A lunar research group needs a small uncrewed lander. It will set instruments down beside one chosen rock field, not somewhere within kilometres of it. The group builds a single flight lander for its own experiment and flies it once. The site is on the rim of a crater, so the ground slopes and is strewn with rocks.

The lander leaves its launcher fully fuelled, brakes into lunar orbit and descends. Just above the ground it releases two small rovers from other teams. After landing it records near-infrared spectra of the rocks around it for several days of lunar daylight. Nobody can touch it after launch. It works in vacuum, through full sun and shade. The launch site can load hydrazine and nitrogen tetroxide.

Rover A is stowed as 169 × 109 × 194 mm and weighs 2.1 kg. Rover B is a ball 80 mm across and weighs 0.25 kg. Each has a 6 mm latch hole in its top, 40 mm from its rear.

| Need | Target or limit |
|---|---|
| Number | 1 a year |
| Envelope at launch | 2.0 × 3.0 × 2.7 m high |
| Dry mass; mass at launch | 230 kg; 800 kg at most |
| Launcher interface | clamp band, 937 mm |
| Launch load | 6 g along the launch axis |
| Velocity change | at least 3,500 m/s |
| Main thrust | 1,000 N |
| Landing accuracy | 100 m |
| Touchdown | up to 2.8 m/s, on slopes up to 15° |
| Supply | 28 V, 200 W; 2 h without sun |
| Rover release | rover A leaves at 0.4 m/s or more |
| Spectra | 8 bands or more, rocks 1.5 to 30 m away |
| Field of view | scan 100° across, 30° up and down |

---

## What the propellant demands

With the dry mass at its limit of 230 kg, 515 kg of propellant gives 3,100 × ln(745/230) = 3,640 m/s. The exhaust speed of 3,100 m/s is for the engine maker to confirm. At 0.85 parts oxidiser to 1 of fuel by mass, that is about 164 litres of oxidiser and 278 of fuel. The tank is therefore the biggest thing aboard, and the rest is arranged round it. I let z run from its nose to the engines and x towards the sun side.

## Main choices

| Question | Chosen | Rejected |
|---|---|---|
| Structure | One tank with a common bulkhead, which is also the chassis | Separate tanks, which need a frame besides; at 800 kg and 6 g the barrel carries 47 kN at only 6 MPa |
| Resting attitude | Lying on its side, array up | Upright on legs: with the nozzles underneath, the centre of mass is about 1.5 m up, against 0.85 m |
| Propellant control | Rubber diaphragms | Free liquid, which can uncover an outlet as the craft leans over |
| Pressurisation | Helium bottle and regulator, for steady thrust | Helium sealed in the tank, as still modelled: less mass and fewer valves, but the thrust ends below the lunar weight |

## The tank under 18 bar

The barrel is 780 mm in bore with a 3.04 mm wall. Its bare hoop stress is 1.8 × 390/3.04 = 231 MPa, against 275 MPa yield for titanium grade 2. A 3 mm carbon cloth wrap takes part of that. It must lift burst to 27 bar (1.5 × 18); a water test at 22.5 bar (1.25 × 18) comes before loading.

The 1.9 mm bulkhead carries only the difference between its two sides. Alone against 18 bar its flat crown, 100 mm in radius, would yield: 0.75 × 1.8 × (100/1.9)² is over 3,000 MPa. Both sides must therefore be charged together, by one hose teed to both helium valves, with a check valve in each branch to keep the vapours apart, and with nobody near. That hose cannot let the pressure out again, so each branch has a vent on the tank side of its check valve, and the two are opened together in small steps. The hose belongs to the loading kit and takes the 22.5 bar water test too. The diaphragms sweep about 200 and 285 litres, which leaves the fuel only 7 litres spare.

## Carrying thrust and launch load

Two 500 N engines with ceramic chambers sit 390 mm apart on a sandwich panel. Four 12.7 mm aluminium columns, 444 mm long, bring the thrust down to the tank ring. Each sees 250 N and buckles at about 4.4 kN. Twelve 22 N thrusters sit in threes at the panel's tips. The outer two of each three lean 15° to give roll control.

At launch the load enters through a spun ring with a 937 mm rim. It reaches the tank ring 58 mm outside the ring's weld. Taken as a plain strip, a 4.76 mm ring would bend there at about 290 MPa, above its 275 MPa yield, so the ring is 6.35 mm thick, for 290 × (4.76/6.35)² = 163 MPa. The barrel wall takes half of the same bending on each side of the weld, 290 × (4.76/3.04)²/2 = 355 MPa, so it too must be 6.35 mm there, for 82 MPa. The bending fades only over some 40 mm, but the head's 3.04 mm rim starts 18 mm below the ring and a filling valve sits 30 mm above it. How the thick wall meets both has to be worked out.

## Falling over on purpose

The main foot, beside the engines, touches first. Its braces lie near 45°, along that blow. The craft then drops onto two feet at the nose. Two more feet on the deck sit about 217 mm clear of the resting plane and catch a sideways roll.

The pads crush at about 5 kN (main) and 1.5 kN (others) over 70 mm. All five absorb 350 + 4 × 105 = 770 J. A 203 kg lander at 2.8 m/s brings 796 J, and the fall adds roughly 120 J (329 N × 0.36 m).

## Camera and release drives

A mirror over a turret sends light down through a lens and a ten-band filter wheel. The turret turns on two 6805 bearings. The mirror turns on its motor's own bearings and one 685.

| Motion | Needs | Has |
|---|---|---|
| Azimuth, ±60° | 0.08 N m: 0.4 kg, 20 mm off axis, in a 1 g test | 0.8 N m through 3:1 gears |
| Mirror, ±25° | under 0.01 N m | 0.3 N m |
| Focus, ±4 mm | 2.6 N: 0.27 kg at 1 g | 30 N |
| Main valve, 1.5 mm | 23 N: 18 bar on a 4 mm seat, plus its spring | 60 N |
| Rover latch, 8 mm | about 8 N of pin friction, with 1.2 mm spring wire | 110 N |

With a 52 mm lens, focusing at 1.5 m takes 1.9 mm of travel. Each rover spring stores 0.58 J over its 35 mm push, which sends 2.1 kg off at 0.74 m/s before friction.

## Materials and processes for one lander

With one built, I avoid tools that only volume repays, except the moulds for the two diaphragms.

| Family | Material | Process, and what it asks |
|---|---|---|
| Barrel, heads, bulkhead | titanium grade 2 | rolled or spun; one thickness, round, welded |
| Panels | 5052 skins 0.61 mm, foam 25 mm | laser or router; bonded, metal insert at each screw |
| Walls, brackets, trays | aluminium 5052-H32 | laser and bend; lips stop short of corners |
| Posts and strut ends | aluminium 7075-T6 | turned, then milled |
| Struts | aluminium 6061-T6 tube | sawn, bonded over end plugs |
| Diaphragms | FKM for oxidiser, still to be replaced; EPDM for fuel | pressed; drafted cup with a bead |
| Crush pads | PA12 | sintered; open lattice that lets powder out |
| Turned and milled camera parts | 6061, stainless steel 303, phosphor bronze | turned, milled, hobbed |
| Blankets | foil cloth | formed over bucks, taped |

Engine chambers, thrusters, valves, filters, radio, navigation sensors, cells, solar sheets and motors are bought.

## Power, heat and cables

Twenty-five whole and two half solar sheets are rated at 541 W. They lean at most 30° from +x, so with the sun along +x they give at least 468 W. Eight cells in series hold 29.6 V × 23 Ah = 681 Wh.

All boards but the camera's hang on a radiator of about 0.54 m². At 40 °C it can shed some 435 W/m² to open space, so 200 W needs 0.46 m².

The harness rises through a 44 mm hole in the deck, circles the foot of the tank dome and reaches the deck's sensors through rubber grommets. Pulling the arming plug cuts off the battery.

## Building it up, and reaching it again

1. Fit bulkhead, ledges and diaphragms, then weld on the heads.
2. Bolt on launch ring, nose shelf and deck.
3. Build engines, thrusters and both pipe nets on their panel, and lower it on.
4. Fit the electronics on their radiator, then the box walls.
5. Add sensors, the camera on its wing panel, feet and rovers.
6. Finish with pads, blankets and array.

The solar sheets lie on hook-and-loop tape and the blankets are taped, so both come off again. The four filling valves face the open side of the tank.

## Check against the brief

| Target | Verdict |
|---|---|
| One a year | Met; the diaphragms need moulds, the spun parts formers and the blankets bucks |
| Envelope | Met: about 1.74 × 2.72 × 2.30 m; the longer main pad has 0.26 m to grow into |
| Mass | Budgeted at 203 kg dry, 718 kg fuelled; to be weighed |
| Clamp band | Met on diameter, 937 mm. Missed on section: the rim is plain 1.9 mm sheet, without the wedge that the band grips. It must become a turned rim, to the launcher's drawing |
| 6 g launch | Missed: 355 MPa in the barrel wall at the tank ring's weld, against 275 MPa yield. The ring itself bends at 163 MPa. With the wall at 6.35 mm too, to be tested; the tank ring's overhang is the weak place |
| 3,500 m/s | To be tested; 3,640 m/s at the dry-mass limit if the engines reach 3,100 m/s exhaust speed. For 3,500 m/s at most 11 kg of propellant may stay behind (745/e^(3,500/3,100) = 241 kg); what the diaphragms leave has to be worked out |
| 1,000 N | Missed over the whole burn. It holds at 18 bar, but the helium falls to 5 or 6 bar |
| 100 m | To be tested; two navigation cameras, radar and range finder serve it |
| 2.8 m/s | Missed: main and nose pads alone absorb 560 J, good for about 2.1 m/s at 203 kg. The main pad, on a foot still to be worked out, must face the 45° blow, or a long one folds over, and crush 220 mm: 5 kN then takes 1,100 J, against 900 J at 230 kg and 82 J from the weight as it sinks |
| 15° slope | To be tested; it tips at about 20° if the centre of mass is on the axis at z = 1,000 mm, and sooner if the longer main pad stays uncrushed |
| 200 W; 2 h dark | Supply met with a high sun; 3.4 h from the battery. Several days of daylight aren't shown: the sun moves about 12° a day, and the lowest output over that time, with the shorter wing, has to be worked out. Cooling missed: the free radiator sheds under 0.27 × 435 = 117 W |
| Rover release | To be tested. It is 0.74 m/s if the engines pause during release. Under thrust equal to lunar weight, rubbing on the housing (2.1 kg × 1.62 m/s² × 0.3 × 0.2 m) takes 0.2 J. A spring of 1.0 mm wire stores 0.28 J and would leave under 0.3 m/s, so the wire is 1.2 mm: 0.28 × 1.2⁴ = 0.58 J, for 0.6 m/s. Both rovers fit as drawn, with 1 mm of play across, and the pins meet their latch holes |
| Spectra and scan | Bands and focus met. Scan across missed: with the lander lying down, the mirror's ±25° sweeps the view ±50° sideways, but the box lid cuts that at about 18° towards the nose and a star tracker at about 45° towards the engines, which leaves 63°. The camera needs a new place, to be worked out, with 50° clear on both sides and 30° up and down. The mirror's face lies on its axis, where the 18 mm beam covers 18/cos 70° = 53 mm of its 60 mm; 10 mm off, it would meet the middle of the beam 10 × tan 70° = 27 mm out, almost at its edge. Up and down met in the present place: the turret turns ±60°, and the near wing leaves about 32° upward |

The falling thrust is the most serious trade-off. If thrust follows pressure, about 300 N remains at the end, against a lunar weight of 329 N. A helium bottle with one regulator, a relief valve after it in case it sticks open, and a check valve to each side must cure it, at a cost in mass within the 27 kg left. The bottle's size and place have to be worked out.

Three more weak spots need tests. Nitrogen tetroxide swells and degrades FKM, so the oxidiser diaphragm needs another material, to be chosen and then soaked in it. Nylon pads may crush differently when cold. The far array wing also stands in front of more than half of the radiator, and a high sun shines on the rest, so it cannot shed 200 W. The wing must be shorter, as 468 W allows, and the radiator larger, by amounts that have to be worked out.

Not yet in the model below:

- holding up release: barrel wall at the tank ring's weld, helium bottle, main pad, radiator, array wing, the camera's new place, the launch ring's rim, the oxidiser diaphragm's material

design.py (build123d, millimetres) builds the pieces and their assembly, and ends with product, the parts list, where each made piece names the folder of its shop programs. Its other words: bodies: what moves as one, the first standing still; joins: how the copies of a body hold; joints: a tree, each at 0 in the pose drawn; after: joints that move first; stops: copies that meet at the end of a range; couples: gears, screws, belts and cables; springs: their two ends; cables: drawn only; order: each copy with the way it comes from, and how far; show: about six seconds of the product at work; comes_out: pulls right out; in_place: wound, tied or threaded where it sits; yearly: how many are made in a year; spec: the ratings, loads, sizes and flows of such a product; drives: what moves each axis; tools: tool points with their payload; balances: it walks, flies, swims or balances. Part 1 of 4:

FILE: design.py
"""A small precision lunar lander, standing on its nose: z runs up the tank to the engines, +x to the solar face, -y to the science camera."""

import math
import random
from itertools import combinations

from build123d import *


UP, DOWN = (0, 0, 1), (0, 0, -1)
ON = (Align.CENTER, Align.CENTER, Align.MIN)
UNDER = (Align.CENTER, Align.CENTER, Align.MAX)
CLEAR = {3: 3.4, 4: 4.5, 6: 6.6, 8: 9}  # clearance holes
PITCH = {3: 0.5, 4: 0.7, 5: 0.8, 6: 1.0, 8: 1.25}
CAP_HEAD = {3: (5.5, 2.5), 4: (7, 3), 6: (10, 5), 8: (13, 6)}
RELIEF_D, RELIEF = 4.6, 2  # at the end of an M6 stud
NUTS = {3: (5.5, 2.4), 6: (10, 5.2)}  # ISO 4032: across flats, height
CLINCH_HOLE, CLINCH_SHANK, CLINCH_D, CLINCH_H = 5.4, 0.9, 7.9, 2  # M4 self-clinching nut
GROMMET_HOLE, GROMMET_BORE, GROMMET_D, GROMMET_LIP, GROMMET_GROOVE = 16, 12, 21, 2, 1.5
SEAT_PRESS = 0.012  # of a bearing in its seat

# Sandwich panels: two skins bonded to a core, with potted inserts
SKIN = 0.61
CORE = 25
PANEL = CORE + 2 * SKIN
INSERT_D, PLAIN_INSERT_D, INSERT_PLAY = 12.7, 38.1, 0.2  # the plain ones take the screws of posts and columns

# Tank: holds both propellants and is the chassis
TANK_R, BARREL_T, DOME_T = 390, 3.04, 3.04  # for 18 bar
BARREL_Z0, BARREL_Z1 = 355, 1365
DOME_RISE, DOME_FLAT, DOME_HOLE = 250, 30, 20
DOME_STEPS = 20  # the elliptic heads run in short straight steps
BULKHEAD_Z, BULKHEAD_RISE, BULKHEAD_LAP, BULKHEAD_T = 575, 130, 20, 1.9  # both sides are charged together
WELD_GAP = 0.1
WRAP_T, WRAP_Z0, WRAP_Z1, WRAP_PORT = 3, 385, 1335, 30
RING_T, RING_R, RING_BOLT_R, RING_BOLTS = 6.35, 460, 432, 16  # the launch load bends it
NOSE_RING_Z, TRUNK_WAY = 373.41, 14
LEDGE_T, LEDGE_R, LEDGE_BOLT_R, LEDGE_BOLTS, LEDGE_TAP, CLAMP_T = 6.35, 371, 381.5, 32, 5, 1.9  # the screws lie outside the bead, in blind holes
OX_LEDGE_Z, FUEL_LEDGE_Z = 445, 1185  # the diaphragms sweep 200 and 285 litres
DIAPHRAGM_T, DIAPHRAGM_R, DIAPHRAGM_RIM, DIAPHRAGM_DRAFT, DIAPHRAGM_GAP = 1.5, 368, 388, 1.5, 8  # drawn with the tank empty, the gap at the crown
BEAD_R, BEAD_W, BEAD_H, SPACER_D, SPACER_H = 376, 3, 3.8, 6, 3  # the spacers stop the clamp ring when the bead is squeezed by a fifth
BOSS_D, BOSS_T, BOSS_L = 44, 3, 25
SERVICE_Z, SERVICE_D, SERVICE_TURN = (410, 505, 900, 1255), 10, 157.5  # oxidiser, its helium, the fuel's helium, fuel; on the open side, under a blanket that is closed after filling
HEATER, HEATER_T, HEATER_Z = (240, 80), 0.3, (490, 1160)
CONE_T, CONE_BORE, CONE_R0, CONE_R1, CONE_BEND = 1.9, 400, 450, 456, 5
LAUNCH_D = 937  # the launcher's 937 clamp band

# Deck, in two halves
DECK_Z, DECK_BORE, DECK_SPLIT = 1345, 400, 0.25
DECK_TOP = DECK_Z + PANEL
DECK_X, DECK_Y, DECK_FOOT_X = 778, 1190, -565
DECK_EDGE = [(DECK_FOOT_X, DECK_Y), (DECK_FOOT_X, 1030), (-495, 960), (-495, 790), (-660, 730), (-745, 500), (-825, 190), (-825, DECK_SPLIT)]  # the feet's side
NEAR_LOBE = [(690, -700), (DECK_X, -420), (DECK_X, -DECK_SPLIT)]
FAR_LOBE = [(DECK_X, DECK_SPLIT), (DECK_X, 620), (665, 900), (150, DECK_Y)]
DECK_WAYS = [(-100, 630), (60, -640)]  # harness ways into the electronics box and down to the camera
WAY_D = 44

# Thruster module: a cross of twelve walls under the thruster panel
ROOF_Z = 1815
ROOF_TOP = ROOF_Z + PANEL
ARM_L, ARM_TIP, ARM_ROOT, ROUTER_R = 745, 250, 310, 5
WALL_T, LIP, LIP_HOLE, LIP_END, WALL_SCREW_IN = 1.21, 24, 15, 30, 75
FRAME_W, BRACE_W, WINDOW_R = 45, 30, 12
MOUSE_Z = 20  # cable way at the foot of each wall
COLUMN_D, COLUMN_BOLTS, COLUMN_TAP, COLUMN_STUD = 12.7, (1, 6, 9, 14), 16, 25  # four bars take the thrust down to bolts of the tank ring

ENGINE_Y, ENGINE_WELL, ENGINE_BOLT_R = 195, 100, 66
NOZZLE_L, NOZZLE_D, THROAT_Z, THROAT_D, CHAMBER_D, CERAMIC_T = 442, 290, 85, 17, 42, 3
CHAMBER_FLANGE_D, CHAMBER_FLANGE_T = 64, 8
INJECTOR_FLANGE_D, INJECTOR_FLANGE_T, INJECTOR_D, INJECTOR_H, INJECTOR_TAP = 146, 4, 96, 24, 10
SEAL_D, SEAL_BORE, SEAL_T = 54, 49, 1.6  # drawn as squeezed from 2
CUP_R0, CUP_R1, JET_R, PORT_D, PORT_DEPTH = 9, 16, 13, 4, 5
JET_D = (2.1, 2.5)
HALF_RING_T, HALF_RING_BORE, HALF_RING_BOLT_R = 4.76, 52, 40
DISH_T, DISH_FLAT, DISH_D, DISH_H = 0.46, 85, 240, 30
VALVE_D, VALVE_L, VALVE_EAR, VALVE_SEAT, VALVE_ROOM, VALVE_LIFT = 32, 70, 22, 8, 50, 1.5

# Attitude thrusters, 12 x 22 N, three on an arched bracket at each tip
CLUSTER_R, CANT, THRUSTER_STEP = 615, 15, 160
ARCH_T, ARCH_W, ARCH_TOP, ARCH_FOOT, ARCH_END, ARCH_HOLE = 1.9, 104, 70, 218, 246, 70
ARCH_H = (ARCH_FOOT - ARCH_TOP) * math.tan(math.radians(CANT))
THRUSTER_L, THRUSTER_D, THRUSTER_FLANGE_D, THRUSTER_FLANGE_T, THRUSTER_BOLT_R, THRUSTER_INLET = 135, 60, 94, 4, 42, 85

# Feed: two like nets of welded tube, one above the other
PIPE_D, PIPE_WALL, PIPE_BEND = 9.525, 0.9, 24
LINE_D, LINE_WALL, LINE_BEND = 6.35, 0.7, 16
NET_SHIFT, FUEL_Z, OX_Z, FITTING_ARM = 16, 1725, 1695, 20
INLET_R = CLUSTER_R - ENGINE_Y
FILTER_L, LATCH_L = 70, 100

# Feet
PAD_R, PAD_SKIRT, PAD_RIM, PAD_CELL, PAD_SCREW_R = 84, 18, 12, 21.5, 78
PAD_BAR, MAIN_PAD_BAR = 1.8, 2.4
SOLE_R, SOLE_T, SOLE_HOLE, SOLE_WIDE, SOLE_BORE = 103, 6.35, 39, 70, 40
BOOT_R, BOOT_H = 96, 114
FRONT_FOOT, MAIN_FOOT_X, DECK_FOOT_Y = (-645, 625, 155), -828, 1130
KNEE_T, KNEE_R, KNEE_W, KNEE_LEG, KNEE_H, KNEE_EYE, KNEE_HOLES = 6.35, 8, 110, 155, 54, 38, (38, 102, 140)
POST_D, POST_BASE, POST_EYE, POST_H, POST_FLANGE_D, POST_FLANGE_T, POST_TAP = 28, 17, 45, 58, 36, 5, 14
STRUT_D, STRUT_WALL = 34.925, 1.2
TANG_T, TANG_TIP, TANG_ROOT, TANG_CONE, PLUG_L, PLUG_BORE = 10, 13, 30, 46, 22, 25  # from the eye
OUTER_POST, INNER_POST, MAIN_POST = (-530, 1055), (-560, 200), (-790, 130)

# Solar array and radiators
SHEET_W, SHEET_H, HALF_SHEET_H, SHEET_T, COLUMN, ROW, ROW_Z = 297, 271, 105, 1.2, 304, 279, 1284  # the sheet's thickness takes in its hook-and-loop tape
CELLS, CELL_GAP, CELL_T, CELL_CROP, SHEET_RIM = (6, 5), 3, 0.25, 5, 8
ARRAY_T, ARRAY_R, ARRAY_FROM, ARRAY_TO, ARRAY_KINK_R, FAR_TILT = 0.76, 620, -30, 26.5, 25, 8
ARRAY_Z0, ARRAY_STEP_Z = 165, 330
WING_TILT, WING_W, WING_Z0, WING_TAB_Z = 11.5, 2 * COLUMN, 233, 1395
VISOR_T, VISOR_Z0, VISOR_Z1, VISOR_LIP = 1.21, 1316, 1602, 22
LEAD_WAY, WING_LEAD = 12, (150, 1328)  # for the leads of the sheets on visor and wing
FILM_T, FILM_RIM = 0.5, 22
CLEAT_T, CLEAT_LEG, CLEAT_W, CLEAT_HOLE = 2.28, 26, 40, 17

# Electronics box and nose shelf
SHELF_T = 1.9
SHELF_Z = NOSE_RING_Z + RING_T
SHELF_TOP = SHELF_Z + SHELF_T
BAY_X0, BAY_X1, BAY_Y0, BAY_Y1, BAY_WALL_T = -360, 100, 520, 1162, 0.76
BAY_WAY, BAY_WAY_D = (580, 1260), 26  # the array's cable comes in here
CASE_L, CASE_W, CASE_H, CASE_FLOOR, CASE_SEAT, CASE_R = 180, 130, 32, 2, 7, 7
CASE_ROOM, CASE_WELL, CASE_NOTCH, CASE_BOLTS, CASE_LID_T = (160, 124), (138, 124), (138, 24), (170, 112), 1.21
BOARD, BOARD_T, BOARD_R, BOARD_HOLES, BOARD_HOLE_D = (154, 116), 1.6, 6, (146, 100), 3.2
SOCKET_PITCH, SOCKET_COUNT, SOCKET_H = 17.5, 8, 4  # along the top edge of each board
SOCKET_IN, PEG_AHEAD, PEG_D, PEG_PAIR = 9, 4.32, 3, 4.7  # Molex Micro-Fit 43045: its outer row from the edge, and its pegs
SOCKET_WAYS = {"Power board": (6, 4, 4, 4, 6, 6, 6, 6), "Computer board": (6, 6, 6, 6, 6, 6, 6, 4), "Valve board": (6, 6, 6, 6, 6, 8, 8, 4), "Camera board": (6, 8, 8, 8, 8, 6)}
LINK_T, TAB_X, TAP_SOCKET = 0.46, 35, (-52, 8)  # the socket for the leads from the links to the cell monitor
CELL, CELL_COUNT, PACK_T, PACK_PLATE, PACK_BOLTS = (150, 200, 11), 8, 4.76, (190, 200), (170, 150)

# Instrument box, under the near wing
TRAY_T, TRAY_LIP, TRAY_TOP, TRAY_TIP, TRAY_FROM, TRAY_TO, STAY_D = 1.9, 26, 742, (-280, -715), 4, 520, 9.525
CAMERA_AT, TRAY_WAY = (10, -825), (215, -760)

# Multi-band camera; heights from the lid of its box
BEARING_6805, BEARING_685 = (25, 28.8, 37, 7), (5, 6.9, 11, 5)  # bore, inner ring, outside, width
COLLAR_D, COLLAR_T, NECK_D, NECK_L, PILLAR_AT = 140, 4, 46, 20, 44
TURRET_D, TURRET_Z0, TURRET_Z1, TURRET_END, LIGHT_D, SPIGOT_D = 56, 6, 11, -34, 18, 22
MODULE, GEAR_TEETH, PINION_TEETH, BACKLASH, GEAR_W = 0.8, 75, 25, 0.1, 6
GEAR_GAP = MODULE * (GEAR_TEETH + PINION_TEETH) / 2
GEAR_HUB_D, GEAR_HUB_L, HUB_D, HUB_L = 36, 6, 14, 6.5
FORK_W, FORK_GAP, FORK_CHEEK, FORK_BASE, FORK_EYE, FORK_H, FORK_R, FORK_BOLTS = 26, 56, 8, 6, 38, 58, 5, (16, 40)
CRADLE, CRADLE_L, CRADLE_BORE, CRADLE_SET, MIRROR = 14, 54, 10, 22, (60, 34, 3)  # the mirror's face lies on its axis
STOP_PIN_R, STOP_PIN_D, STOP_PIN_L, AZIMUTH_RANGE, ELEVATION_RANGE = 33, 4, 16, 60, 25
MOTOR_D, MOTOR_L, MOTOR_EAR, MOTOR_FLANGE, MOTOR_PILOT, SHAFT_D, SHAFT_L, SHAFT_FLAT = 22, 52, 15, 3, 12, 5, 18, 2
BENCH_T, BENCH_W, STANDOFF_L, STANDOFF_STUD, PILLAR_L, PILLAR_D, PILLAR_TAP = 4.76, 104, 40, 12, 80, 7.938, 13
DRIVE_Z = -TRAY_T - STANDOFF_L - BENCH_T
BASE_TOP = DRIVE_Z - PILLAR_L
BASE_Z = BASE_TOP - BENCH_T
WHEEL_D, WHEEL_T, WHEEL_HUB, BANDS, BAND_R, BAND_D, BAND_T, BAND_CLEAR = 76, 4, 12, 10, 28, 12.5, 2, 10
CARRIAGE_T, CARRIAGE_BOX, FOCUS_RANGE, LENS_D, LENS_T, LENS_CURVE = 14, (-14, 36, 25), 4, 20, 7, 26
ROD_FIT, ROD_PLAY = 0.03, 0.2  # one rod guides, the other only stops the turn
ROD_AT, ROD_D, ROD_L, SLEEVE_D, LEAD_X, LEAD_L, DETECTOR_EAR = (20, 17), 5, 90, 7.5, 28, 62, 20
SLEEVE_L = (PILLAR_L - CARRIAGE_T) / 2 - FOCUS_RANGE
CARRIAGE_Z = BASE_TOP + SLEEVE_L + FOCUS_RANGE

# Rover holders: inside width, height and length; place across the deck
HOLDER_T, HOLDER_Y = 1.52, -1180
HOPPER_BAY, HOPPER_X = (170, 110, 230), -298
BALL_BAY, BALL_X, ROVER_PLAY = (81, 81, 115), -115, 1
BUSH_D, BUSH_FLANGE_D, BUSH_FLANGE_T, BUSH_NOSE, BUSH_TAIL = 12, 22, 3, 22, 12
PUSHER_D, PUSHER_HEAD_D, PUSHER_HEAD_T, PUSHER_STUD, PUSH = 8, 22, 4, 10, 35
SPRING_WIRE, SPRING_D, SPRING_COILS, SPRING_FREE = 1.2, 17, 7, 62
LATCH_Y, LATCH_PIN, LATCH_BITE, LATCH_PULL, PULLER_EAR, PULLER_FLANGE = 66, 5, 6, 8, 17, 4.5

# Sensors
RADAR_AT, RADAR_Z, RADAR_TILT, RADAR_AF, RADAR_T, RADAR_SINK, RADAR_BOLTS = (530, 560), 1520, 42, 380, 16, 6, (160, 110)
STAND_T, STAND_W, STAND_RUN, STAND_FOOT, SKIRT_T = 1.9, 140, 92, 28, 0.5
HANGER_T, HANGER_W, HANGER_FOOT, HANGER_BOLT, HANGER_WAY, SHORT_DROP, LONG_DROP = 4.76, 110, 60, 40, 24, 95, 165
ANTENNA_D, ANTENNA_L, TRACKER_D, TRACKER_L = 115, 185, 150, 250
NAV_CAMERA, RANGE_FINDER, SUN_SENSOR, REFLECTOR = (70, 70, 80), (70, 90, 130), (36, 36, 16), (51, 51, 16)
TRANSPONDER, RADAR_UNIT, INERTIAL_UNIT, ARMING_PLUG = (200, 150, 70), (180, 160, 90), (90, 90, 85), (36, 36, 24)
EAR, EAR_T = 9, 3  # the mounting ears of bought units

# Blankets: aluminised polyimide on spacer net, fitted over a buck and taped along the hem
BLANKET_T, HEM, CREASE, LOFT = 1, 12, 52, 20
TANK_BLANKET_R, TANK_BLANKET_Z0, TANK_BLANKET_Z1, TANK_SEAM = 411, 442, 1325, 3
BRACE_WAY = (76, 294, 376)  # half width, bottom and top of the opening for the main foot's braces


def frame(origin, z=UP, x=None):
    """A place: its origin, where its z points and, if it matters, its x."""
    return Plane(origin, x_dir=x or ((0, 1, 0) if abs(Vector(z).normalized().X) > 0.9 else Vector(0, 1, 0).cross(Vector(z)) if abs(Vector(z).normalized().Y) < 0.9 else (1, 0, 0)), z_dir=z).location


def point(place, p=(0, 0, 0)):
    return (place * Location(Vector(p))).position


def way(place, d=UP):
    return point(place, d) - place.position


def polar(r, degrees):
    return (r * math.cos(math.radians(degrees)), r * math.sin(math.radians(degrees)))


def circle_of(r, count, start=0):
    return [polar(r, start + 360 * k / count) for k in range(count)]


def corners(length, width, x=0, y=0):
    return [(x + i * length / 2, y + j * width / 2) for i, j in ((-1, -1), (1, -1), (1, 1), (-1, 1))]


def box_of(x0, x1, y0, y1):
    return [(x0, y0), (x1, y0), (x1, y1), (x0, y1)]


def mirrored(points):
    return [(x, -y) for x, y in points]


def each(places, spots, z=0, d=UP):
    """A place at each spot of each of the places."""
    return [p * frame((*s, z), d) for p in places for s in spots]


def spots_on(place, *groups):
    """Where the places of the groups lie in the plane of a panel."""
    return [tuple(round(v, 3) for v in tuple(point(place.inverse() * p))[:2]) for group in groups for p in group]


def area(loop):
    return sum(a[0] * b[1] - a[1] * b[0] for a, b in zip(loop, loop[1:] + loop[:1])) / 2


def shifted(points, by, closed=False):
    """The line through the points, moved to its left."""
    run = [Vector(p) for p in points]
    left = [Vector(a.Y - b.Y, b.X - a.X).normalized() for a, b in zip(run, run[1:] + run[:closed])]
    pairs = zip(left[-1:] + left, left) if closed else zip(left[:1] + left, left + left[-1:])
    return [tuple(p + (m + n) * (by / (1 + m.dot(n))))[:2] for p, (m, n) in zip(run, pairs)]


def outline(points, r=0):
    """A polygon, with round corners if r is given."""
    with BuildSketch() as sketch:
        Polygon(*(points if area(points) > 0 else points[::-1]), align=None)
        if r:
            fillet(sketch.vertices(), r)
    return sketch.sketch


def half(profile):
    """The half section (r, z) of a round piece."""
    return Plane.XZ * outline(profile)


def shell(line, t):
    """A thin wall to the right of a line."""
    return line + shifted(line, -t)[::-1]


def strip(points, t, *radii):
    """The section of a bent sheet: one face follows the points, the metal lies to its left; radii are inside, one for all or one a bend."""
    edges, ends = [], []
    for line, outside in ((points, 1), (shifted(points, t), -1)):
        line = [Vector(p) for p in line]
        last = line[0]
        for a, b, c, r in zip(line, line[1:], line[2:], radii * len(line)):
            u, v = (b - a).normalized(), (c - b).normalized()
            back = (r + t * (u.cross(v).Z * outside > 0)) * math.tan(math.radians(u.get_angle(v)) / 2)
            if (b - u * back - last).length > 1e-5:
                edges.append(Edge.make_line(last, b - u * back))
            edges.append(Edge.make_tangent_arc(b - u * back, u, last := b + v * back))
        edges.append(Edge.make_line(last, line[-1]))
        ends.append((line[0], line[-1]))
    return Face(Wire(edges + [Edge.make_line(p, q) for p, q in zip(*ends)]))


def flange(a, b, t, path, end=0):
    """Adds a flange to the edge a-b of a plate that lies left of it, from z = 0 to t; path is its underside as (out, z), the bend radius is t."""
    along = (Vector(b) - Vector(a)).normalized()
    section = Plane(Vector(a) + along * end, x_dir=(along.Y, -along.X, 0), z_dir=-along) * strip([(0, 0), *path], t, t)
    extrude(section, math.dist(a, b) - 2 * end, dir=along)


def holes(spots, d, depth=200, z=100):
    """Cuts holes from height z downward."""
    bores([Location((*s, z)) for s in spots], d, depth)


def bores(places, d, depth):
    """Cuts a hole against the z of each place."""
    if places:
        with Locations(*places):
            Cylinder(d / 2, depth, align=UNDER, mode=Mode.SUBTRACT)


def windows(x0, x1, y0, y1):
    """Cuts four windows that leave a frame and two crossed braces."""
    box = box_of(x0, x1, y0, y1)
    for a, b in zip(box, box[1:] + box[:1]):
        extrude(outline(shifted([a, b, ((x0 + x1) / 2, (y0 + y1) / 2)], BRACE_W / 2, True), WINDOW_R), 10, both=True, mode=Mode.SUBTRACT)


def dome_line(r, rise, flat, lap=0):
    """The inside of an elliptic head, from the edge of its flat crown out to its rim."""
    turns = [math.pi / 2 * k / DOME_STEPS for k in range(DOME_STEPS + 1)]
    return [(flat + (r - flat) * math.sin(a), rise * (1 - math.cos(a))) for a in turns] + [(r, rise + lap)] * bool(lap)


def teeth(count):
    """The outline of an involute wheel with a tooth on +x."""
    pitch_r = MODULE * count / 2
    base_r, root_r, tip_r = pitch_r * math.cos(math.radians(20)), pitch_r - 1.25 * MODULE, pitch_r + MODULE
    involute = lambda r: math.tan(a := math.acos(min(base_r / r, 1))) - a
    width = lambda r: math.degrees((math.pi * MODULE - 2 * BACKLASH) / (4 * pitch_r) + involute(pitch_r) - involute(r))
    edges, step = [], 360 / count
    for k in range(count):
        flank = lambda side: [polar(r, k * step + side * width(r)) for r in (root_r, pitch_r, tip_r)]
        edges += [Edge.make_three_point_arc(*flank(-1)), Edge.make_line(flank(-1)[2], flank(1)[2]), Edge.make_three_point_arc(*flank(1)[::-1]), Edge.make_line(flank(1)[0], polar(root_r, (k + 1) * step - width(root_r)))]
    return Face(Wire(edges))


def facets(points):
    """Delaunay triangles between the points."""
    count = len(points)
    spots = [(x + 1e-3 * math.sin(7 * k), y + 1e-3 * math.cos(11 * k)) for k, (x, y) in enumerate(points)] + [(-4e4, -3e4), (4e4, -3e4), (0, 5e4)]

    def round_it(triangle):
        (ax, ay), (bx, by), (cx, cy) = (spots[i] for i in triangle)
        a, b, c, d = ax * ax + ay * ay, bx * bx + by * by, cx * cx + cy * cy, 2 * (ax * (by - cy) + bx * (cy - ay) + cx * (ay - by))
        middle = ((a * (by - cy) + b * (cy - ay) + c * (ay - by)) / d, (a * (cx - bx) + b * (ax - cx) + c * (bx - ax)) / d)
        return middle, math.dist(middle, (ax, ay))

    found = {(first := (count, count + 1, count + 2)): round_it(first)}
    for k in range(count):
        broken = [t for t, (middle, r) in found.items() if math.dist(middle, spots[k]) < r]
        sides = [side for t in broken for side in combinations(t, 2)]
        for t in broken:
            del found[t]
        found |= {(t := tuple(sorted((*side, k)))): round_it(t) for side in sides if sides.count(side) == 1}
    return [t for t in found if max(t) < count]


def within(p, loops):
    return sum((a[1] > p[1]) != (b[1] > p[1]) and p[0] < a[0] + (p[1] - a[1]) * (b[0] - a[0]) / (b[1] - a[1]) for loop in loops for a, b in zip(loop, loop[1:] + loop[:1])) % 2


def quilt(edge, openings=(), loft=LOFT, crease=CREASE, lay=lambda x, y, lift: (x, y, lift), trim=0):
    """The underside of a blanket as points and triangles: a flat hem round slack, creased foil. lay drapes it over a curved body; trim takes that much off its edge."""
    loops = [loop if (area(loop) > 0) == (k == 0) else loop[::-1] for k, loop in enumerate([edge, *openings])]
    seams, flat, rim, hem = [shifted(loop, HEM, True) for loop in loops], [], [], []
    for loop, seam in zip(loops, seams):
        counts = [math.ceil(math.dist(a, b) / crease) for a, b in zip(loop, loop[1:] + loop[:1])]
        parted = lambda line: [(a[0] + (b[0] - a[0]) * k / n, a[1] + (b[1] - a[1]) * k / n) for a, b, n in zip(line, line[1:] + line[:1], counts) for k in range(n)]
        hem += [(len(flat) + k, len(flat) + (k + 1) % sum(counts)) for k in range(sum(counts))]
        flat, rim = flat + parted(seam), rim + parted(shifted(loop, trim, True))
    slack, stitches, lifts = random.Random(round(abs(area(edge)))), list(flat), [0] * len(flat)
    (x0, x1), (y0, y1) = ((min(v), max(v)) for v in zip(*edge))
    for i in range(round((x1 - x0) / crease * 1.25)):
        y = y0 + slack.uniform(0, crease)
        while y < y1:
            p = (x0 + (i + slack.uniform(0.15, 0.85)) * crease / 1.25, y)
            if within(p, seams) and min(math.dist(p, s) for s in stitches) > 0.58 * crease and min(math.dist(p, s) for s in flat) > 0.5 * crease:
                flat.append(p)
                lifts.append(loft * slack.uniform(0.15, 1))
            y += crease * slack.uniform(0.9, 2.2)
    triangles = [t for t in facets(flat) if within([sum(flat[i][j] for i in t) / 3 for j in (0, 1)], seams)]
    triangles += [t for a, b in hem for t in ((a, b, len(flat) + a), (b, len(flat) + b, len(flat) + a))]
    flat += rim
    return [Vector(lay(*p, lift)) for p, lift in zip(flat, lifts + [0] * len(rim))], [t if area([flat[i] for i in t]) > 0 else t[::-1] for t in triangles]


def between(under, over, triangles):
    """The solid between two layers of points."""
    sides = {(t[k - 1], t[k]) for t in triangles for k in range(3)}
    faces = [[over[i] for i in t] for t in triangles] + [[under[i] for i in t[::-1]] for t in triangles]
    faces += [f for a, b in sorted(sides) if (b, a) not in sides for f in ([under[a], under[b], over[b]], [under[a], over[b], over[a]])]
    return Solid(Shell([Face(Wire.make_polygon(f)) for f in faces])).fix()


def blanket(pattern):
    points, triangles = quilt(**pattern)
    normals = [Vector()] * len(points)
    for t in triangles:
        for k in range(3):
            u, v = points[t[k - 2]] - points[t[k]], points[t[k - 1]] - points[t[k]]
            normals[t[k]] += u.cross(v).normalized() * u.get_angle(v)
    with BuildPart() as cover:
        add(between(points, [p + n.normalized() * BLANKET_T for p, n in zip(points, normals)], triangles), clean=False)
    return cover.part


# ---- Layout ----

HERE = Location()
QUARTERS = [Rot(0, 0, 90 * k) for k in range(4)]

# Tank
BARREL_R = TANK_R + BARREL_T
WRAP_R = BARREL_R + 0.05
RING_SPOTS = circle_of(RING_BOLT_R, RING_BOLTS, 180 / RING_BOLTS)
TRUNK_AT = (-INLET_R - NET_SHIFT, -NET_SHIFT)  # the oxidiser rises here, through both rings and the deck
DOMES = [frame((0, 0, BARREL_Z0 - DOME_RISE)), frame((0, 0, BARREL_Z1 + DOME_RISE), DOWN)]
BOSSES = [dome * frame((0, 0, -DOME_T), DOWN) for dome in DOMES]
LEDGES = [frame((0, 0, OX_LEDGE_Z), DOWN), frame((0, 0, FUEL_LEDGE_Z))]
DIAPHRAGMS = [p * frame((0, 0, LEDGE_T), DOWN) for p in LEDGES]
CLAMP_RINGS = [p * Pos(0, 0, LEDGE_T + SPACER_H) for p in LEDGES]
LEDGE_SPOTS = circle_of(LEDGE_BOLT_R, LEDGE_BOLTS, 180 / LEDGE_BOLTS)
CLAMP_SPACERS, DIAPHRAGM_SCREWS = each(LEDGES, LEDGE_SPOTS, LEDGE_T), each(CLAMP_RINGS, LEDGE_SPOTS, CLAMP_T)
BARREL, PORTS_IN_BARREL = Rot(0, 0, SERVICE_TURN), [frame((BARREL_R, 0, z), (1, 0, 0)) for z in SERVICE_Z]
SERVICE_VALVES = [BARREL * p for p in PORTS_IN_BARREL]
HEATERS = [Location((0, 0, z), (0, 0, 90)) for z in HEATER_Z]
TANK_RINGS = [Pos(0, 0, NOSE_RING_Z), Pos(0, 0, DECK_Z - RING_T)]
LAUNCH_RING = frame((0, 0, NOSE_RING_Z - CONE_T), DOWN, (1, 0, 0))
RING_POSTS = [RING_SPOTS[k] for k in (6, 5)]  # the braces' ends, on the +y side
SHELF_SPOTS = [s for s in RING_SPOTS if s[0] > 0 and s[1] > -300]
BOLT_SPOTS = [s for s in RING_SPOTS if min(math.dist((s[0], abs(s[1])), p) for p in RING_POSTS) > 1]
RING_SCREWS = each([HERE], RING_SPOTS, NOSE_RING_Z - CONE_T, DOWN)
RING_NUTS = [Pos(*s, SHELF_TOP if s in SHELF_SPOTS else SHELF_Z) for s in BOLT_SPOTS]
COLUMN_SPOTS, BRACE_SPOTS = [RING_SPOTS[k] for k in COLUMN_BOLTS], RING_SPOTS[7:9]
DECK_SCREWS = each([HERE], [s for s in RING_SPOTS if s not in COLUMN_SPOTS + BRACE_SPOTS], DECK_Z - RING_T, DOWN)
COLUMN_SCREWS, BRACE_SCREWS = (each([HERE], spots, DECK_Z - RING_T, DOWN) for spots in (COLUMN_SPOTS, BRACE_SPOTS))
COLUMNS, COLUMN_STUDS = each([HERE], COLUMN_SPOTS, DECK_TOP), each([HERE], COLUMN_SPOTS, ROOF_Z + COLUMN_STUD / 2)

# Thruster module; a wall's x runs along it, its y up and its z outward
CROSS = [tuple(point(q, p))[:2] for q in QUARTERS for p in ((ARM_L, -ARM_TIP), (ARM_L, ARM_TIP), (ARM_ROOT, ARM_ROOT))]
WALL_H, TIP_L, SIDE_L = ROOF_Z - DECK_TOP, math.dist(*CROSS[:2]), math.dist(*CROSS[1:3])


def wall_place(a, b, z):
    along = (Vector(b) - Vector(a)).normalized()
    return frame(((a[0] + b[0]) / 2, (a[1] + b[1]) / 2, z), (along.Y, -along.X, 0), along)


def lip_screws(walls, length, y, out, d):
    return [p * frame((side * (length / 2 - WALL_SCREW_IN), y, out), (0, d, 0)) for p in walls for side in (-1, 1)]


WALLS = [wall_place(a, b, DECK_TOP) for a, b in zip(CROSS, CROSS[1:] + CROSS[:1])]
TIP_WALLS, SIDE_WALLS = WALLS[::3], WALLS[1::3] + WALLS[2::3]
ROOF_SCREWS = [s for walls, length in ((TIP_WALLS, TIP_L), (SIDE_WALLS, SIDE_L)) for s in lip_screws(walls, length, WALL_H - WALL_T, -LIP_HOLE, -1)]
WALL_SCREWS = [s for walls, length in ((TIP_WALLS, TIP_L), (SIDE_WALLS, SIDE_L)) for s in lip_screws(walls, length, WALL_T, LIP_HOLE, 1)]

# Engines; the fuel valve lies toward +x +y, and is each engine's +x
VALVE_X = NET_SHIFT * math.sqrt(2)
ENGINES = [Location((0, y, ROOF_TOP + DISH_T), (0, 0, 45)) for y in (-ENGINE_Y, ENGINE_Y)]
ENGINE_SPOTS, HALF_RING_SPOTS = circle_of(ENGINE_BOLT_R, 4), circle_of(HALF_RING_BOLT_R, 8, 22.5)
VALVE_SPOTS = corners(2 * VALVE_X, 2 * VALVE_EAR)
CHAMBER_Z = INJECTOR_H - CHAMBER_FLANGE_T
VALVES = [e * frame((side * VALVE_X, 0, 0), DOWN, (1, 0, 0)) for e in ENGINES for side in (1, -1)]
VALVE_REACH = ROOF_TOP + DISH_T - FUEL_Z - FITTING_ARM
VALVE_SCREWS = each(ENGINES, VALVE_SPOTS, -EAR_T, DOWN)
HALF_RINGS = [e * Location((0, 0, INJECTOR_H), (0, 0, a)) for e in ENGINES for a in (0, 180)]
CHAMBER_SCREWS = each(ENGINES, HALF_RING_SPOTS, INJECTOR_H + HALF_RING_T)
ENGINE_SCREWS = each(ENGINES, ENGINE_SPOTS, INJECTOR_FLANGE_T)

# Thrusters; an arch's y runs along the tip
ARCHES = [q * Pos(CLUSTER_R, 0, ROOF_TOP) for q in QUARTERS]
ARCH_SPOTS, THRUSTER_SPOTS = corners(ARCH_W - 40, ARCH_FOOT + ARCH_END), circle_of(THRUSTER_BOLT_R, 4, 45)
SEATS = [Location((0, side * THRUSTER_STEP, ARCH_H - abs(side) * (THRUSTER_STEP - ARCH_TOP) * math.tan(math.radians(CANT))), (-side * CANT, 0, 0)) * Pos(0, 0, ARCH_T) for side in (-1, 0, 1)]
THRUSTERS = [arch * seat * Rot(0, 0, -90 * k) for k, arch in enumerate(ARCHES) for seat in SEATS]
THRUSTER_SCREWS = each(THRUSTERS, THRUSTER_SPOTS, THRUSTER_FLANGE_T)
ARCH_SCREWS = each(ARCHES, ARCH_SPOTS, ARCH_T)

# Feed nets, fuel first; each has a line along every arm, and a tee on three of them
NETS = [Pos(NET_SHIFT, NET_SHIFT, FUEL_Z), Pos(-NET_SHIFT, -NET_SHIFT, OX_Z)]
RUNS = [(0, ENGINE_Y), (ENGINE_Y, CLUSTER_R)], [(0, INLET_R), (INLET_R, CLUSTER_R)], [(0, CLUSTER_R)]
NET_RUNS = [(net * QUARTERS[k], a, b) for n, net in enumerate(NETS) for k in range(4) for a, b in RUNS[0 if k % 2 else 1 if k == 2 * n else 2]]
SHORT_PIPES, MIDDLE_PIPES, LONG_PIPES = ([arm * frame((a + FITTING_ARM, 0, 0), (1, 0, 0)) for arm, a, b in NET_RUNS if b - a == run] for run in (ENGINE_Y, INLET_R, CLUSTER_R))
CLUSTER_TEES = [net * q * Pos(CLUSTER_R, 0, 0) for net in NETS for q in QUARTERS]
ENGINE_TEES = [net * QUARTERS[k] * Pos(ENGINE_Y, 0, 0) for net in NETS for k in (3, 1)]
INLET_TEES = [net * QUARTERS[2 * n] * frame((INLET_R, 0, 0), DOWN, (1, 0, 0)) for n, net in enumerate(NETS)]
LATCH_VALVES = [tee * Pos(0, 0, FITTING_ARM) for tee in INLET_TEES]
FILTERS = [valve * Pos(0, 0, LATCH_L) for valve in LATCH_VALVES]
RISERS = [tee * Pos(0, 0, FITTING_ARM) for tee in CLUSTER_TEES]
ENGINE_RISERS = [tee * Pos(0, 0, FITTING_ARM) for tee in ENGINE_TEES[2:]]


def inlet(thruster, net):
    return thruster * Pos(NET_SHIFT * (1 - 2 * net), NET_SHIFT * (1 - 2 * net), -THRUSTER_INLET)


def branch_path(net, side):
    """From a cluster's tee to an outer thruster, along the tee's x: side 1 is the thruster toward +x or +y."""
    end = inlet(THRUSTERS[1 + side], net)
    tip, back = end.position - CLUSTER_TEES[4 * net].position, way(end)
    knee = tip - back * (tip.Z / back.Z)
    return [(FITTING_ARM, 0, 0), (abs(knee.Y), 0, 0), (abs(tip.Y), 0, tip.Z)]


def branches(net, side):
    return [frame(tee.position, UP, (side * (k % 2), side * (1 - k % 2), 0)) for k, tee in enumerate(CLUSTER_TEES[4 * net:4 * net + 4])]


OX_START, FUEL_START = (point(boss, (0, 0, BOSS_L)) for boss in BOSSES)
FUEL_END, OX_END = (point(p, (0, 0, FILTER_L)) for p in FILTERS)
OX_TRUNK = [tuple(OX_START), (0, 0, OX_START.Z - 45), (*TRUNK_AT, OX_START.Z - 45), tuple(OX_END)]
FUEL_TRUNK = [tuple(FUEL_START), (0, 0, FUEL_START.Z + 40), (230, 75, FUEL_START.Z + 40), (FUEL_END.X, 130, FUEL_END.Z - 50), (FUEL_END.X, FUEL_END.Y, FUEL_END.Z - 50), tuple(FUEL_END)]

# Feet: two at the nose, the main foot at the engines, two on the deck; a sole's z points at the ground and its y up
KNEES = [frame((MAIN_FOOT_X, 0, ROOF_TOP + KNEE_T), DOWN, (1, 0, 0)), *(Pos(DECK_FOOT_X - 1, y, DECK_TOP) for y in (-DECK_FOOT_Y, DECK_FOOT_Y))]
SOLE_AT = [(FRONT_FOOT[0], side * FRONT_FOOT[1], FRONT_FOOT[2]) for side in (-1, 1)] + [point(knee, (0, 0, KNEE_EYE)) - Vector(0, 0, SOLE_HOLE) for knee in KNEES]
SOLES = [frame(p, (-1, 0, 0), (0, -1, 0)) for p in SOLE_AT]
PADS = [sole * Pos(0, 0, SOLE_T) for sole in SOLES]
SOLE_SPOTS, PAD_SPOTS = corners(2 * SOLE_HOLE, 2 * SOLE_HOLE) + [(-SOLE_WIDE, 0), (SOLE_WIDE, 0)], [polar(PAD_SCREW_R, a) for a in (25, 155, 270)]
KNEE_SPOTS = [(x, y) for x in KNEE_HOLES for y in (-SOLE_HOLE, SOLE_HOLE)]
PAD_SCREWS = each(SOLES, PAD_SPOTS, 0, DOWN)
SOLE_SCREWS = each(SOLES[2:], SOLE_SPOTS[2:4], SOLE_T)
SOLE_NUTS = each(SOLES[2:], SOLE_SPOTS[2:4], -KNEE_T, DOWN)
KNEE_SCREWS = each(KNEES[:1], KNEE_SPOTS[2:], 0, DOWN) + each(KNEES[1:], KNEE_SPOTS[:2] + KNEE_SPOTS[4:], KNEE_T)


def strut(sole, spot, foot, facing):
    """A strut from a post on a sole to a post on the body: its two posts, its two end fittings, and the length of its tube."""
    bases, axes = (point(sole, spot), Vector(foot)), (way(sole, DOWN), Vector(facing))
    eyes = [base + axis * POST_EYE for base, axis in zip(bases, axes)]
    along = (eyes[1] - eyes[0]).normalized()
    across = [axis.cross(along).normalized() for axis in axes]
    across[0] *= math.copysign(1, across[0].dot(point(sole, spot) - sole.position))
    across[1] *= math.copysign(1, (across[0] + way(sole) / 2).dot(across[1]))
    posts = [frame(base, axis, c.cross(axis)) for base, axis, c in zip(bases, axes, across)]
    fittings = [frame(eye, d, c.cross(d)) for eye, d, c in zip(eyes, (along, -along), across)]
    return posts, fittings, (eyes[1] - eyes[0]).length - 2 * TANG_CONE


STRUT_NAMES = ["Outer strut", "Inner strut", "Inner brace", "Outer brace", "Main brace", "Main strut"]
STRUT_PLAN = [  # on the +y side: foot, hole in its sole, post on the body; the main braces lie along the first touch, at 45 degrees
    (0, 3, (*OUTER_POST, DECK_Z), DOWN), (0, 2, (*INNER_POST, DECK_Z), DOWN), (0, 1, (*RING_POSTS[0], SHELF_Z), UP), (0, 0, (*RING_POSTS[1], SHELF_Z), UP), (2, 0, (*BRACE_SPOTS[0], DECK_TOP), UP), (2, 4, (*MAIN_POST, DECK_TOP), UP)]
STRUTS = [strut(SOLES[foot or side > 0], (side * SOLE_SPOTS[hole][0], SOLE_SPOTS[hole][1]), (x, side * y, z), facing) for foot, hole, (x, y, z), facing in STRUT_PLAN for side in (-1, 1)]
SOLE_POSTS, BODY_POSTS = ([posts[k] for posts, _, _ in STRUTS] for k in (0, 1))
STRUT_ENDS = [p for _, fittings, _ in STRUTS for p in fittings]
STRUT_TUBES = [p * Pos(0, 0, TANG_CONE) for p in STRUT_ENDS[::2]]
STRUT_SCREWS = [p * frame((0, TANG_T, 0), (0, 1, 0)) for p in STRUT_ENDS]
DECK_POSTS = BODY_POSTS[:4] + BODY_POSTS[10:]
SOLE_POST_SCREWS, DECK_POST_SCREWS = each(SOLE_POSTS, [(0, 0)], -SOLE_T, DOWN), each(DECK_POSTS, [(0, 0)], -PANEL, DOWN)

# Solar array: a flat column, two on an arc round the tank, two on the far wing; the near wing is a panel of its own
ARC_0, ARC_1 = Vector(polar(ARRAY_R, ARRAY_FROM)), Vector(polar(ARRAY_R, ARRAY_TO))
NEAR_WAY, KINK_WAY, FAR_WAY, WING_WAY = (Vector(polar(1, a)) for a in (ARRAY_FROM + 90, ARRAY_TO + 90, 90 - FAR_TILT, 90 - WING_TILT))
ARRAY_START, ARRAY_KINK = ARC_0 - NEAR_WAY * COLUMN, ARC_1 + KINK_WAY * 12
FAR_START = ARRAY_KINK + FAR_WAY * 8
ARRAY_END = FAR_START + FAR_WAY * (2 * COLUMN)
ARRAY_LINE = [tuple(p)[:2] for p in (ARRAY_START, Vector(polar(ARRAY_R / math.cos(math.radians(ARRAY_TO - ARRAY_FROM) / 2), (ARRAY_FROM + ARRAY_TO) / 2)), ARRAY_KINK, ARRAY_END)]


def upright(origin, along):
    """An upright face: x along it, y up, z outward."""
    return frame(origin, (along.Y, -along.X, 0), along)


NEAR_FACE, FAR_FACE = upright(ARRAY_START, NEAR_WAY), upright(FAR_START, FAR_WAY)
WING = upright(ARRAY_START - WING_WAY * (WING_W + 10), WING_WAY) * Pos(0, 0, -PANEL)
WING_FACE = WING * Pos(0, 0, PANEL)
VISOR = upright((DECK_X + 1, 0, 0), Vector(0, 1, 0))
ROWS = [ROW_Z - ROW * (k + 0.5) for k in range(4)]
FLAT_SHEETS = [[face * Pos(COLUMN * (column + 0.5), z, 0) for z in ROWS[:rows]] for face, column, rows in ((WING_FACE, 0, 2), (WING_FACE, 1, 2), (NEAR_FACE, 0, 4), (FAR_FACE, 0, 4), (FAR_FACE, 1, 3))]
FLAT_SHEETS = sum(FLAT_SHEETS, []) + [VISOR * Pos(side * COLUMN / 2, (VISOR_Z0 + VISOR_Z1) / 2, VISOR_T) for side in (-1, 1)]
CURVED_SHEETS = [upright(polar(ARRAY_R, a), Vector(polar(1, a + 90))) * Pos(0, z, 0) for a in (ARRAY_FROM + (ARRAY_TO - ARRAY_FROM) * f for f in (0.25, 0.75)) for z in ROWS]
HALF_SHEETS = [WING_FACE * Pos(COLUMN / 2, ROW_Z + 4 + HALF_SHEET_H / 2, 0), FAR_FACE * Pos(1.5 * COLUMN, ROW_Z - 3 * ROW - 4 - HALF_SHEET_H / 2, 0)]

# Electronics box: the radiator panel carries the units on its back
BAY_PANEL = upright((BAY_X1 - PANEL, 0, 0), Vector(0, 1, 0))
BAY_H, BAY_SIDE_L, BAY_BACK_L = DECK_Z - SHELF_TOP, BAY_X1 - PANEL - BAY_X0, BAY_Y1 - BAY_Y0
BAY_CORNERS = [(BAY_X1 - PANEL, BAY_Y1), (BAY_X0, BAY_Y1), (BAY_X0, BAY_Y0), (BAY_X1 - PANEL, BAY_Y0)]
BAY_WALLS = [wall_place(a, b, SHELF_TOP) for a, b in zip(BAY_CORNERS, BAY_CORNERS[1:])]
BAY_TOP_SCREWS, BAY_FOOT_SCREWS = ([s for wall, length in zip(BAY_WALLS, (BAY_SIDE_L, BAY_BACK_L, BAY_SIDE_L)) for s in lip_screws([wall], length, y, LIP_HOLE, d)] for y, d in ((BAY_H - BAY_WALL_T, -1), (BAY_WALL_T, 1)))
BAY_ANTENNA = (10, 830)  # on the outer wall


def behind(panel, x, y, z=0):
    return panel * frame((x, y, -z), DOWN, (-1, 0, 0))


BOARDS = list(SOCKET_WAYS)
CASES = [behind(BAY_PANEL, 640, 900), behind(BAY_PANEL, 850, 1130), behind(BAY_PANEL, 640, 1130), behind(WING, 300, 350)]
SOCKETS = [SOCKET_PITCH * (k - (SOCKET_COUNT - 1) / 2) for k in range(SOCKET_COUNT)]
CASE_SPOTS, BOARD_SPOTS = corners(*CASE_BOLTS), corners(*BOARD_HOLES)
CASE_SCREWS, BOARD_SCREWS = each(CASES, CASE_SPOTS, CASE_H + CASE_LID_T), each(CASES, BOARD_SPOTS, CASE_SEAT + BOARD_T)
PACK = behind(BAY_PANEL, 660, 590)
PACK_H = 2 * PACK_T + CELL_COUNT * CELL[2]
PACK_SCREWS = each([PACK], corners(*PACK_BOLTS), PACK_H)


def ears(size, count):
    return corners(size[0] + 2 * EAR, size[1] - 2 * EAR) if count == 4 else [(side * (size[0] / 2 + EAR), 0) for side in (-1, 1)]


TRANSPONDER_AT, RADAR_UNIT_AT, INERTIAL_AT = behind(BAY_PANEL, 950, 590), behind(BAY_PANEL, 950, 860), behind(BAY_PANEL, 1060, 1130)
UNIT_SCREWS = [s for p, size in ((TRANSPONDER_AT, TRANSPONDER), (RADAR_UNIT_AT, RADAR_UNIT), (INERTIAL_AT, INERTIAL_UNIT)) for s in each([p], ears(size, 4), EAR_T)]


def cleat(face, x, z, up, depth=0):
    """A cleat behind an upright face: its z points away from the deck or shelf that it stands on, its x away from the face."""
    return frame(point(face, (x, z, -depth)), (0, 0, up), way(face, DOWN))


BONDED = [(NEAR_FACE, 60), (NEAR_FACE, 250), (FAR_FACE, 50), (FAR_FACE, 560)]
BAY_FRONT = BAY_PANEL * frame((0, 0, PANEL), DOWN, (-1, 0, 0))
DECK_CLEATS = [cleat(face, x, DECK_Z, -1, ARRAY_T) for face, x in BONDED] + [cleat(VISOR, x, DECK_Z, -1) for x in (-230, 230)]
DECK_CLEATS += [cleat(WING, x, DECK_Z, -1) for x in (60, 540)] + [cleat(BAY_FRONT, -y, DECK_Z, -1) for y in (660, 1100)]
SHELF_CLEATS = [cleat(face, x, SHELF_TOP, 1, ARRAY_T) for face, x in BONDED] + [cleat(WING, 570, SHELF_TOP, 1)] + [cleat(BAY_FRONT, -y, SHELF_TOP, 1) for y in (660, 1100)]
DECK_CLEAT_SCREWS, SHELF_CLEAT_SCREWS = (each(cleats, [(CLEAT_HOLE, 0)], CLEAT_T) for cleats in (DECK_CLEATS, SHELF_CLEATS))
WING_CLEAT_SCREWS, BAY_CLEAT_SCREWS = ([p * frame((CLEAT_T, 0, CLEAT_HOLE), (1, 0, 0)) for p in cleats] for cleats in (DECK_CLEATS[6:8] + SHELF_CLEATS[4:5], DECK_CLEATS[8:] + SHELF_CLEATS[5:]))

# Instrument box: lid and floor are three-cornered trays on the back of the near wing
TRAY = [tuple(point(WING, (TRAY_FROM, 0, 0)))[:2], tuple(point(WING, (TRAY_TO, 0, 0)))[:2], TRAY_TIP]
STAY_AT = shifted(TRAY, 24, True)[2]
TRAY_H = TRAY_TOP - WING_Z0
STAY_L = TRAY_H - 2 * TRAY_T
TRAY_SCREWS = [behind(WING, x, z, TRAY_T) for z in (WING_Z0 + CLEAT_HOLE, TRAY_TOP - CLEAT_HOLE) for x in (150, 420)]
STAY_SCREWS = [frame((*STAY_AT, WING_Z0), DOWN), frame((*STAY_AT, TRAY_TOP))]

# Multi-band camera: it looks along its x, by a mirror at 45 degrees
CAMERA = Location((*CAMERA_AT, TRAY_TOP), (0, 0, -90))
PILLAR_SPOTS, ROD_SPOTS, FORK_SPOTS = corners(2 * PILLAR_AT, 2 * PILLAR_AT), [ROD_AT, (ROD_AT[0], -ROD_AT[1])], corners(*FORK_BOLTS)
MOTOR_SPOTS, BAND_SPOTS = [(-MOTOR_EAR, 0), (MOTOR_EAR, 0)], circle_of(BAND_R, BANDS)
FORK = CAMERA * Pos(0, 0, TURRET_Z1)
FORK_Y = FORK_GAP / 2 + FORK_CHEEK
CRADLE_AT = FORK * Location((0, 0, FORK_EYE), (0, 135, 0))
AZIMUTH_MOTOR = CAMERA * Pos(0, GEAR_GAP, DRIVE_Z)
ELEVATION_MOTOR = FORK * frame((0, FORK_Y, FORK_EYE), (0, -1, 0), UP)
WHEEL_MOTOR, FOCUS_MOTOR = (CAMERA * Location((x, 0, BASE_Z), (0, 0, 90)) for x in (-BAND_R, LEAD_X))
MOTOR_SCREWS = each([AZIMUTH_MOTOR, ELEVATION_MOTOR, WHEEL_MOTOR, FOCUS_MOTOR], MOTOR_SPOTS, -MOTOR_FLANGE, DOWN)
GEAR, PINION = CAMERA * Pos(0, 0, TURRET_END), CAMERA * Location((0, GEAR_GAP, TURRET_END + GEAR_W + 0.5), (180, 0, 0))
WHEEL = CAMERA * Pos(-BAND_R, 0, BASE_TOP + 1)
STUB = FORK * frame((0, -FORK_GAP / 2 - BEARING_685[3], FORK_EYE), (0, 1, 0))
AZIMUTH_BEARINGS = [CAMERA * Pos(0, 0, COLLAR_T - BEARING_6805[3]), CAMERA * frame((0, 0, BEARING_6805[3] - NECK_L), DOWN)]
DETECTOR = CAMERA * frame((0, 0, BASE_Z), DOWN, (0, 1, 0))
DETECTOR_SPOTS = [(-DETECTOR_EAR, 0), (DETECTOR_EAR, 0)]
GEAR_SET, PINION_SET, WHEEL_SET = (frame((r, 0, z), (1, 0, 0)) for r, z in ((BEARING_6805[0] / 2, GEAR_W + GEAR_HUB_L / 2), (SHAFT_FLAT, GEAR_W + 1 + HUB_L / 2), (SHAFT_FLAT, (WHEEL_T + WHEEL_HUB) / 2)))
CRADLE_SETS = [frame((0, y, -r), DOWN) for y, r in ((CRADLE_SET, SHAFT_FLAT), (-CRADLE_SET, SHAFT_D / 2))]
SET_L = 4
SET_SCREWS = [p * Pos(0, 0, SET_L) for p in (GEAR * GEAR_SET, PINION * PINION_SET, WHEEL * WHEEL_SET, *(CRADLE_AT * s for s in CRADLE_SETS))]


def shaft_place(motor, set_screw):
    """A motor's shaft, turned so that its flat meets the set screw."""
    return frame(motor.position, way(motor), way(set_screw))


SHAFTS = [shaft_place(m, s) for m, s in ((AZIMUTH_MOTOR, SET_SCREWS[1]), (ELEVATION_MOTOR, SET_SCREWS[3]), (WHEEL_MOTOR, SET_SCREWS[2]))]

# Rover holders: the origin lies on the deck at the back wall, and the rover leaves along -y
BAYS = [HOPPER_BAY, BALL_BAY]
HOLDERS = [Pos(x, HOLDER_Y + bay[2], DECK_TOP) for x, bay in zip((HOPPER_X, BALL_X), BAYS)]
EJECTORS = [p * frame((0, 0, bay[1] / 2), (0, -1, 0), (1, 0, 0)) for p, bay in zip(HOLDERS, BAYS)]
PULLERS = [p * Pos(0, -LATCH_Y, bay[1] + HOLDER_T) for p, bay in zip(HOLDERS, BAYS)]
PULLER_SPOTS = [(-PULLER_EAR, 0), (PULLER_EAR, 0)]


def holder_spots(bay):
    return corners(bay[0] + 2 * LIP_HOLE, bay[2] - 40, 0, -bay[2] / 2)


HOLDER_SCREWS = [s for p, bay in zip(HOLDERS, BAYS) for s in each([p], holder_spots(bay), HOLDER_T)]

# Radar: four beams lean out from the corners between the arms
STANDS = [Location((i * RADAR_AT[0], j * RADAR_AT[1], DECK_TOP), (0, 0, math.degrees(math.atan2(j, i)))) for i, j in ((1, 1), (-1, 1), (-1, -1), (1, -1))]
RADAR_SEAT = Location((0, 0, RADAR_Z - DECK_TOP), (0, RADAR_TILT, 0)) * Pos(0, 0, -RADAR_T / 2)
RADARS = [p * RADAR_SEAT for p in STANDS]
OCTAGON = circle_of(RADAR_AF / 2 / math.cos(math.pi / 8), 8, 22.5)
STAND_SPOTS = corners(2 * STAND_RUN + STAND_FOOT + 6, STAND_W - 40)

STAND_SCREWS, RADAR_SCREWS = each(STANDS, STAND_SPOTS, STAND_T), each(RADARS, corners(*RADAR_BOLTS), RADAR_T - RADAR_SINK)

# Hangers carry antennas and star trackers; a hanger's z points away from the deck or shelf, its -x the way its unit looks
SHORT_HANGER = frame((130, -DECK_Y + 4, DECK_Z), DOWN, (0, 1, 0))
LONG_HANGERS = [frame((-40, -915, DECK_Z), DOWN, (0, 1, 0)), frame((330, 640, DECK_Z), DOWN, (0, -1, 0)), frame((600, 800, SHELF_Z), DOWN, (-1, 0, 0))]
HANGER_SPOTS, UNIT_SPOTS = [(HANGER_FOOT / 2, y) for y in (-HANGER_BOLT, HANGER_BOLT)], [(-HANGER_BOLT, 0), (HANGER_BOLT, 0)]
HUNG = [p * frame((0, 0, drop), (-1, 0, 0), (0, 1, 0)) for p, drop in zip([SHORT_HANGER, *LONG_HANGERS], (SHORT_DROP, *[LONG_DROP] * 3))]
ANTENNAS, TRACKERS = [HUNG[0], HUNG[3], BAY_WALLS[0] * Pos(*BAY_ANTENNA, 0)], HUNG[1:3]
HANGER_SCREWS = each([SHORT_HANGER, *LONG_HANGERS], HANGER_SPOTS, HANGER_T)
HUNG_SCREWS = each(HUNG, UNIT_SPOTS, -HANGER_T, DOWN) + each(ANTENNAS[2:], UNIT_SPOTS, -BAY_WALL_T, DOWN)
NAV_CAMERAS = [Pos(-70, -850, DECK_TOP), Location((-445, 900, DECK_TOP), (0, 0, -90))]  # one looks past the engines, one past the feet
RANGE_FINDER_AT, REFLECTOR_AT = Location((-215, -850, DECK_TOP), (0, 0, 90)), Location((745, 330, DECK_TOP), (0, 0, 90))
SUN_SENSORS = [Location((x, y, DECK_TOP), (0, 0, math.copysign(90, x))) for x, y in ((750, -330), (-440, -900))]
ARMING_AT = Location((-735, 330, DECK_TOP), (0, 0, -90))
SENSOR_SCREWS = [s for places, size in ((NAV_CAMERAS, NAV_CAMERA), ([RANGE_FINDER_AT], RANGE_FINDER), (SUN_SENSORS, SUN_SENSOR), ([REFLECTOR_AT], REFLECTOR), ([ARMING_AT], ARMING_PLUG)) for s in each(places, ears(size, 2), EAR_T)]

# Panels: place, outline, M4, M6 and plain inserts, and openings as (spots, diameter)
DECK, ROOF = Pos(0, 0, DECK_Z), Pos(0, 0, ROOF_Z)
DECK_M4 = spots_on(DECK, WALL_SCREWS, BAY_TOP_SCREWS, DECK_CLEAT_SCREWS, HOLDER_SCREWS, STAND_SCREWS, HANGER_SCREWS[:6], SENSOR_SCREWS)
DECK_M6, DECK_PLAIN = spots_on(DECK, DECK_SCREWS, KNEE_SCREWS[4:]), spots_on(DECK, DECK_POSTS, COLUMN_SCREWS, BRACE_SCREWS)
WING_NOTCH = [tuple(point(WING, (x, 0, z)))[:2] for x, z in ((-22, -1), (COLUMN + 4, -1), (COLUMN + 4, PANEL))]
NEAR_EDGE = mirrored(DECK_EDGE)[::-1] + [(WING_NOTCH[0][0], -DECK_Y)] + WING_NOTCH[1:] + NEAR_LOBE
side_of = lambda spots, side: [s for s in spots if s[1] * side > 0]
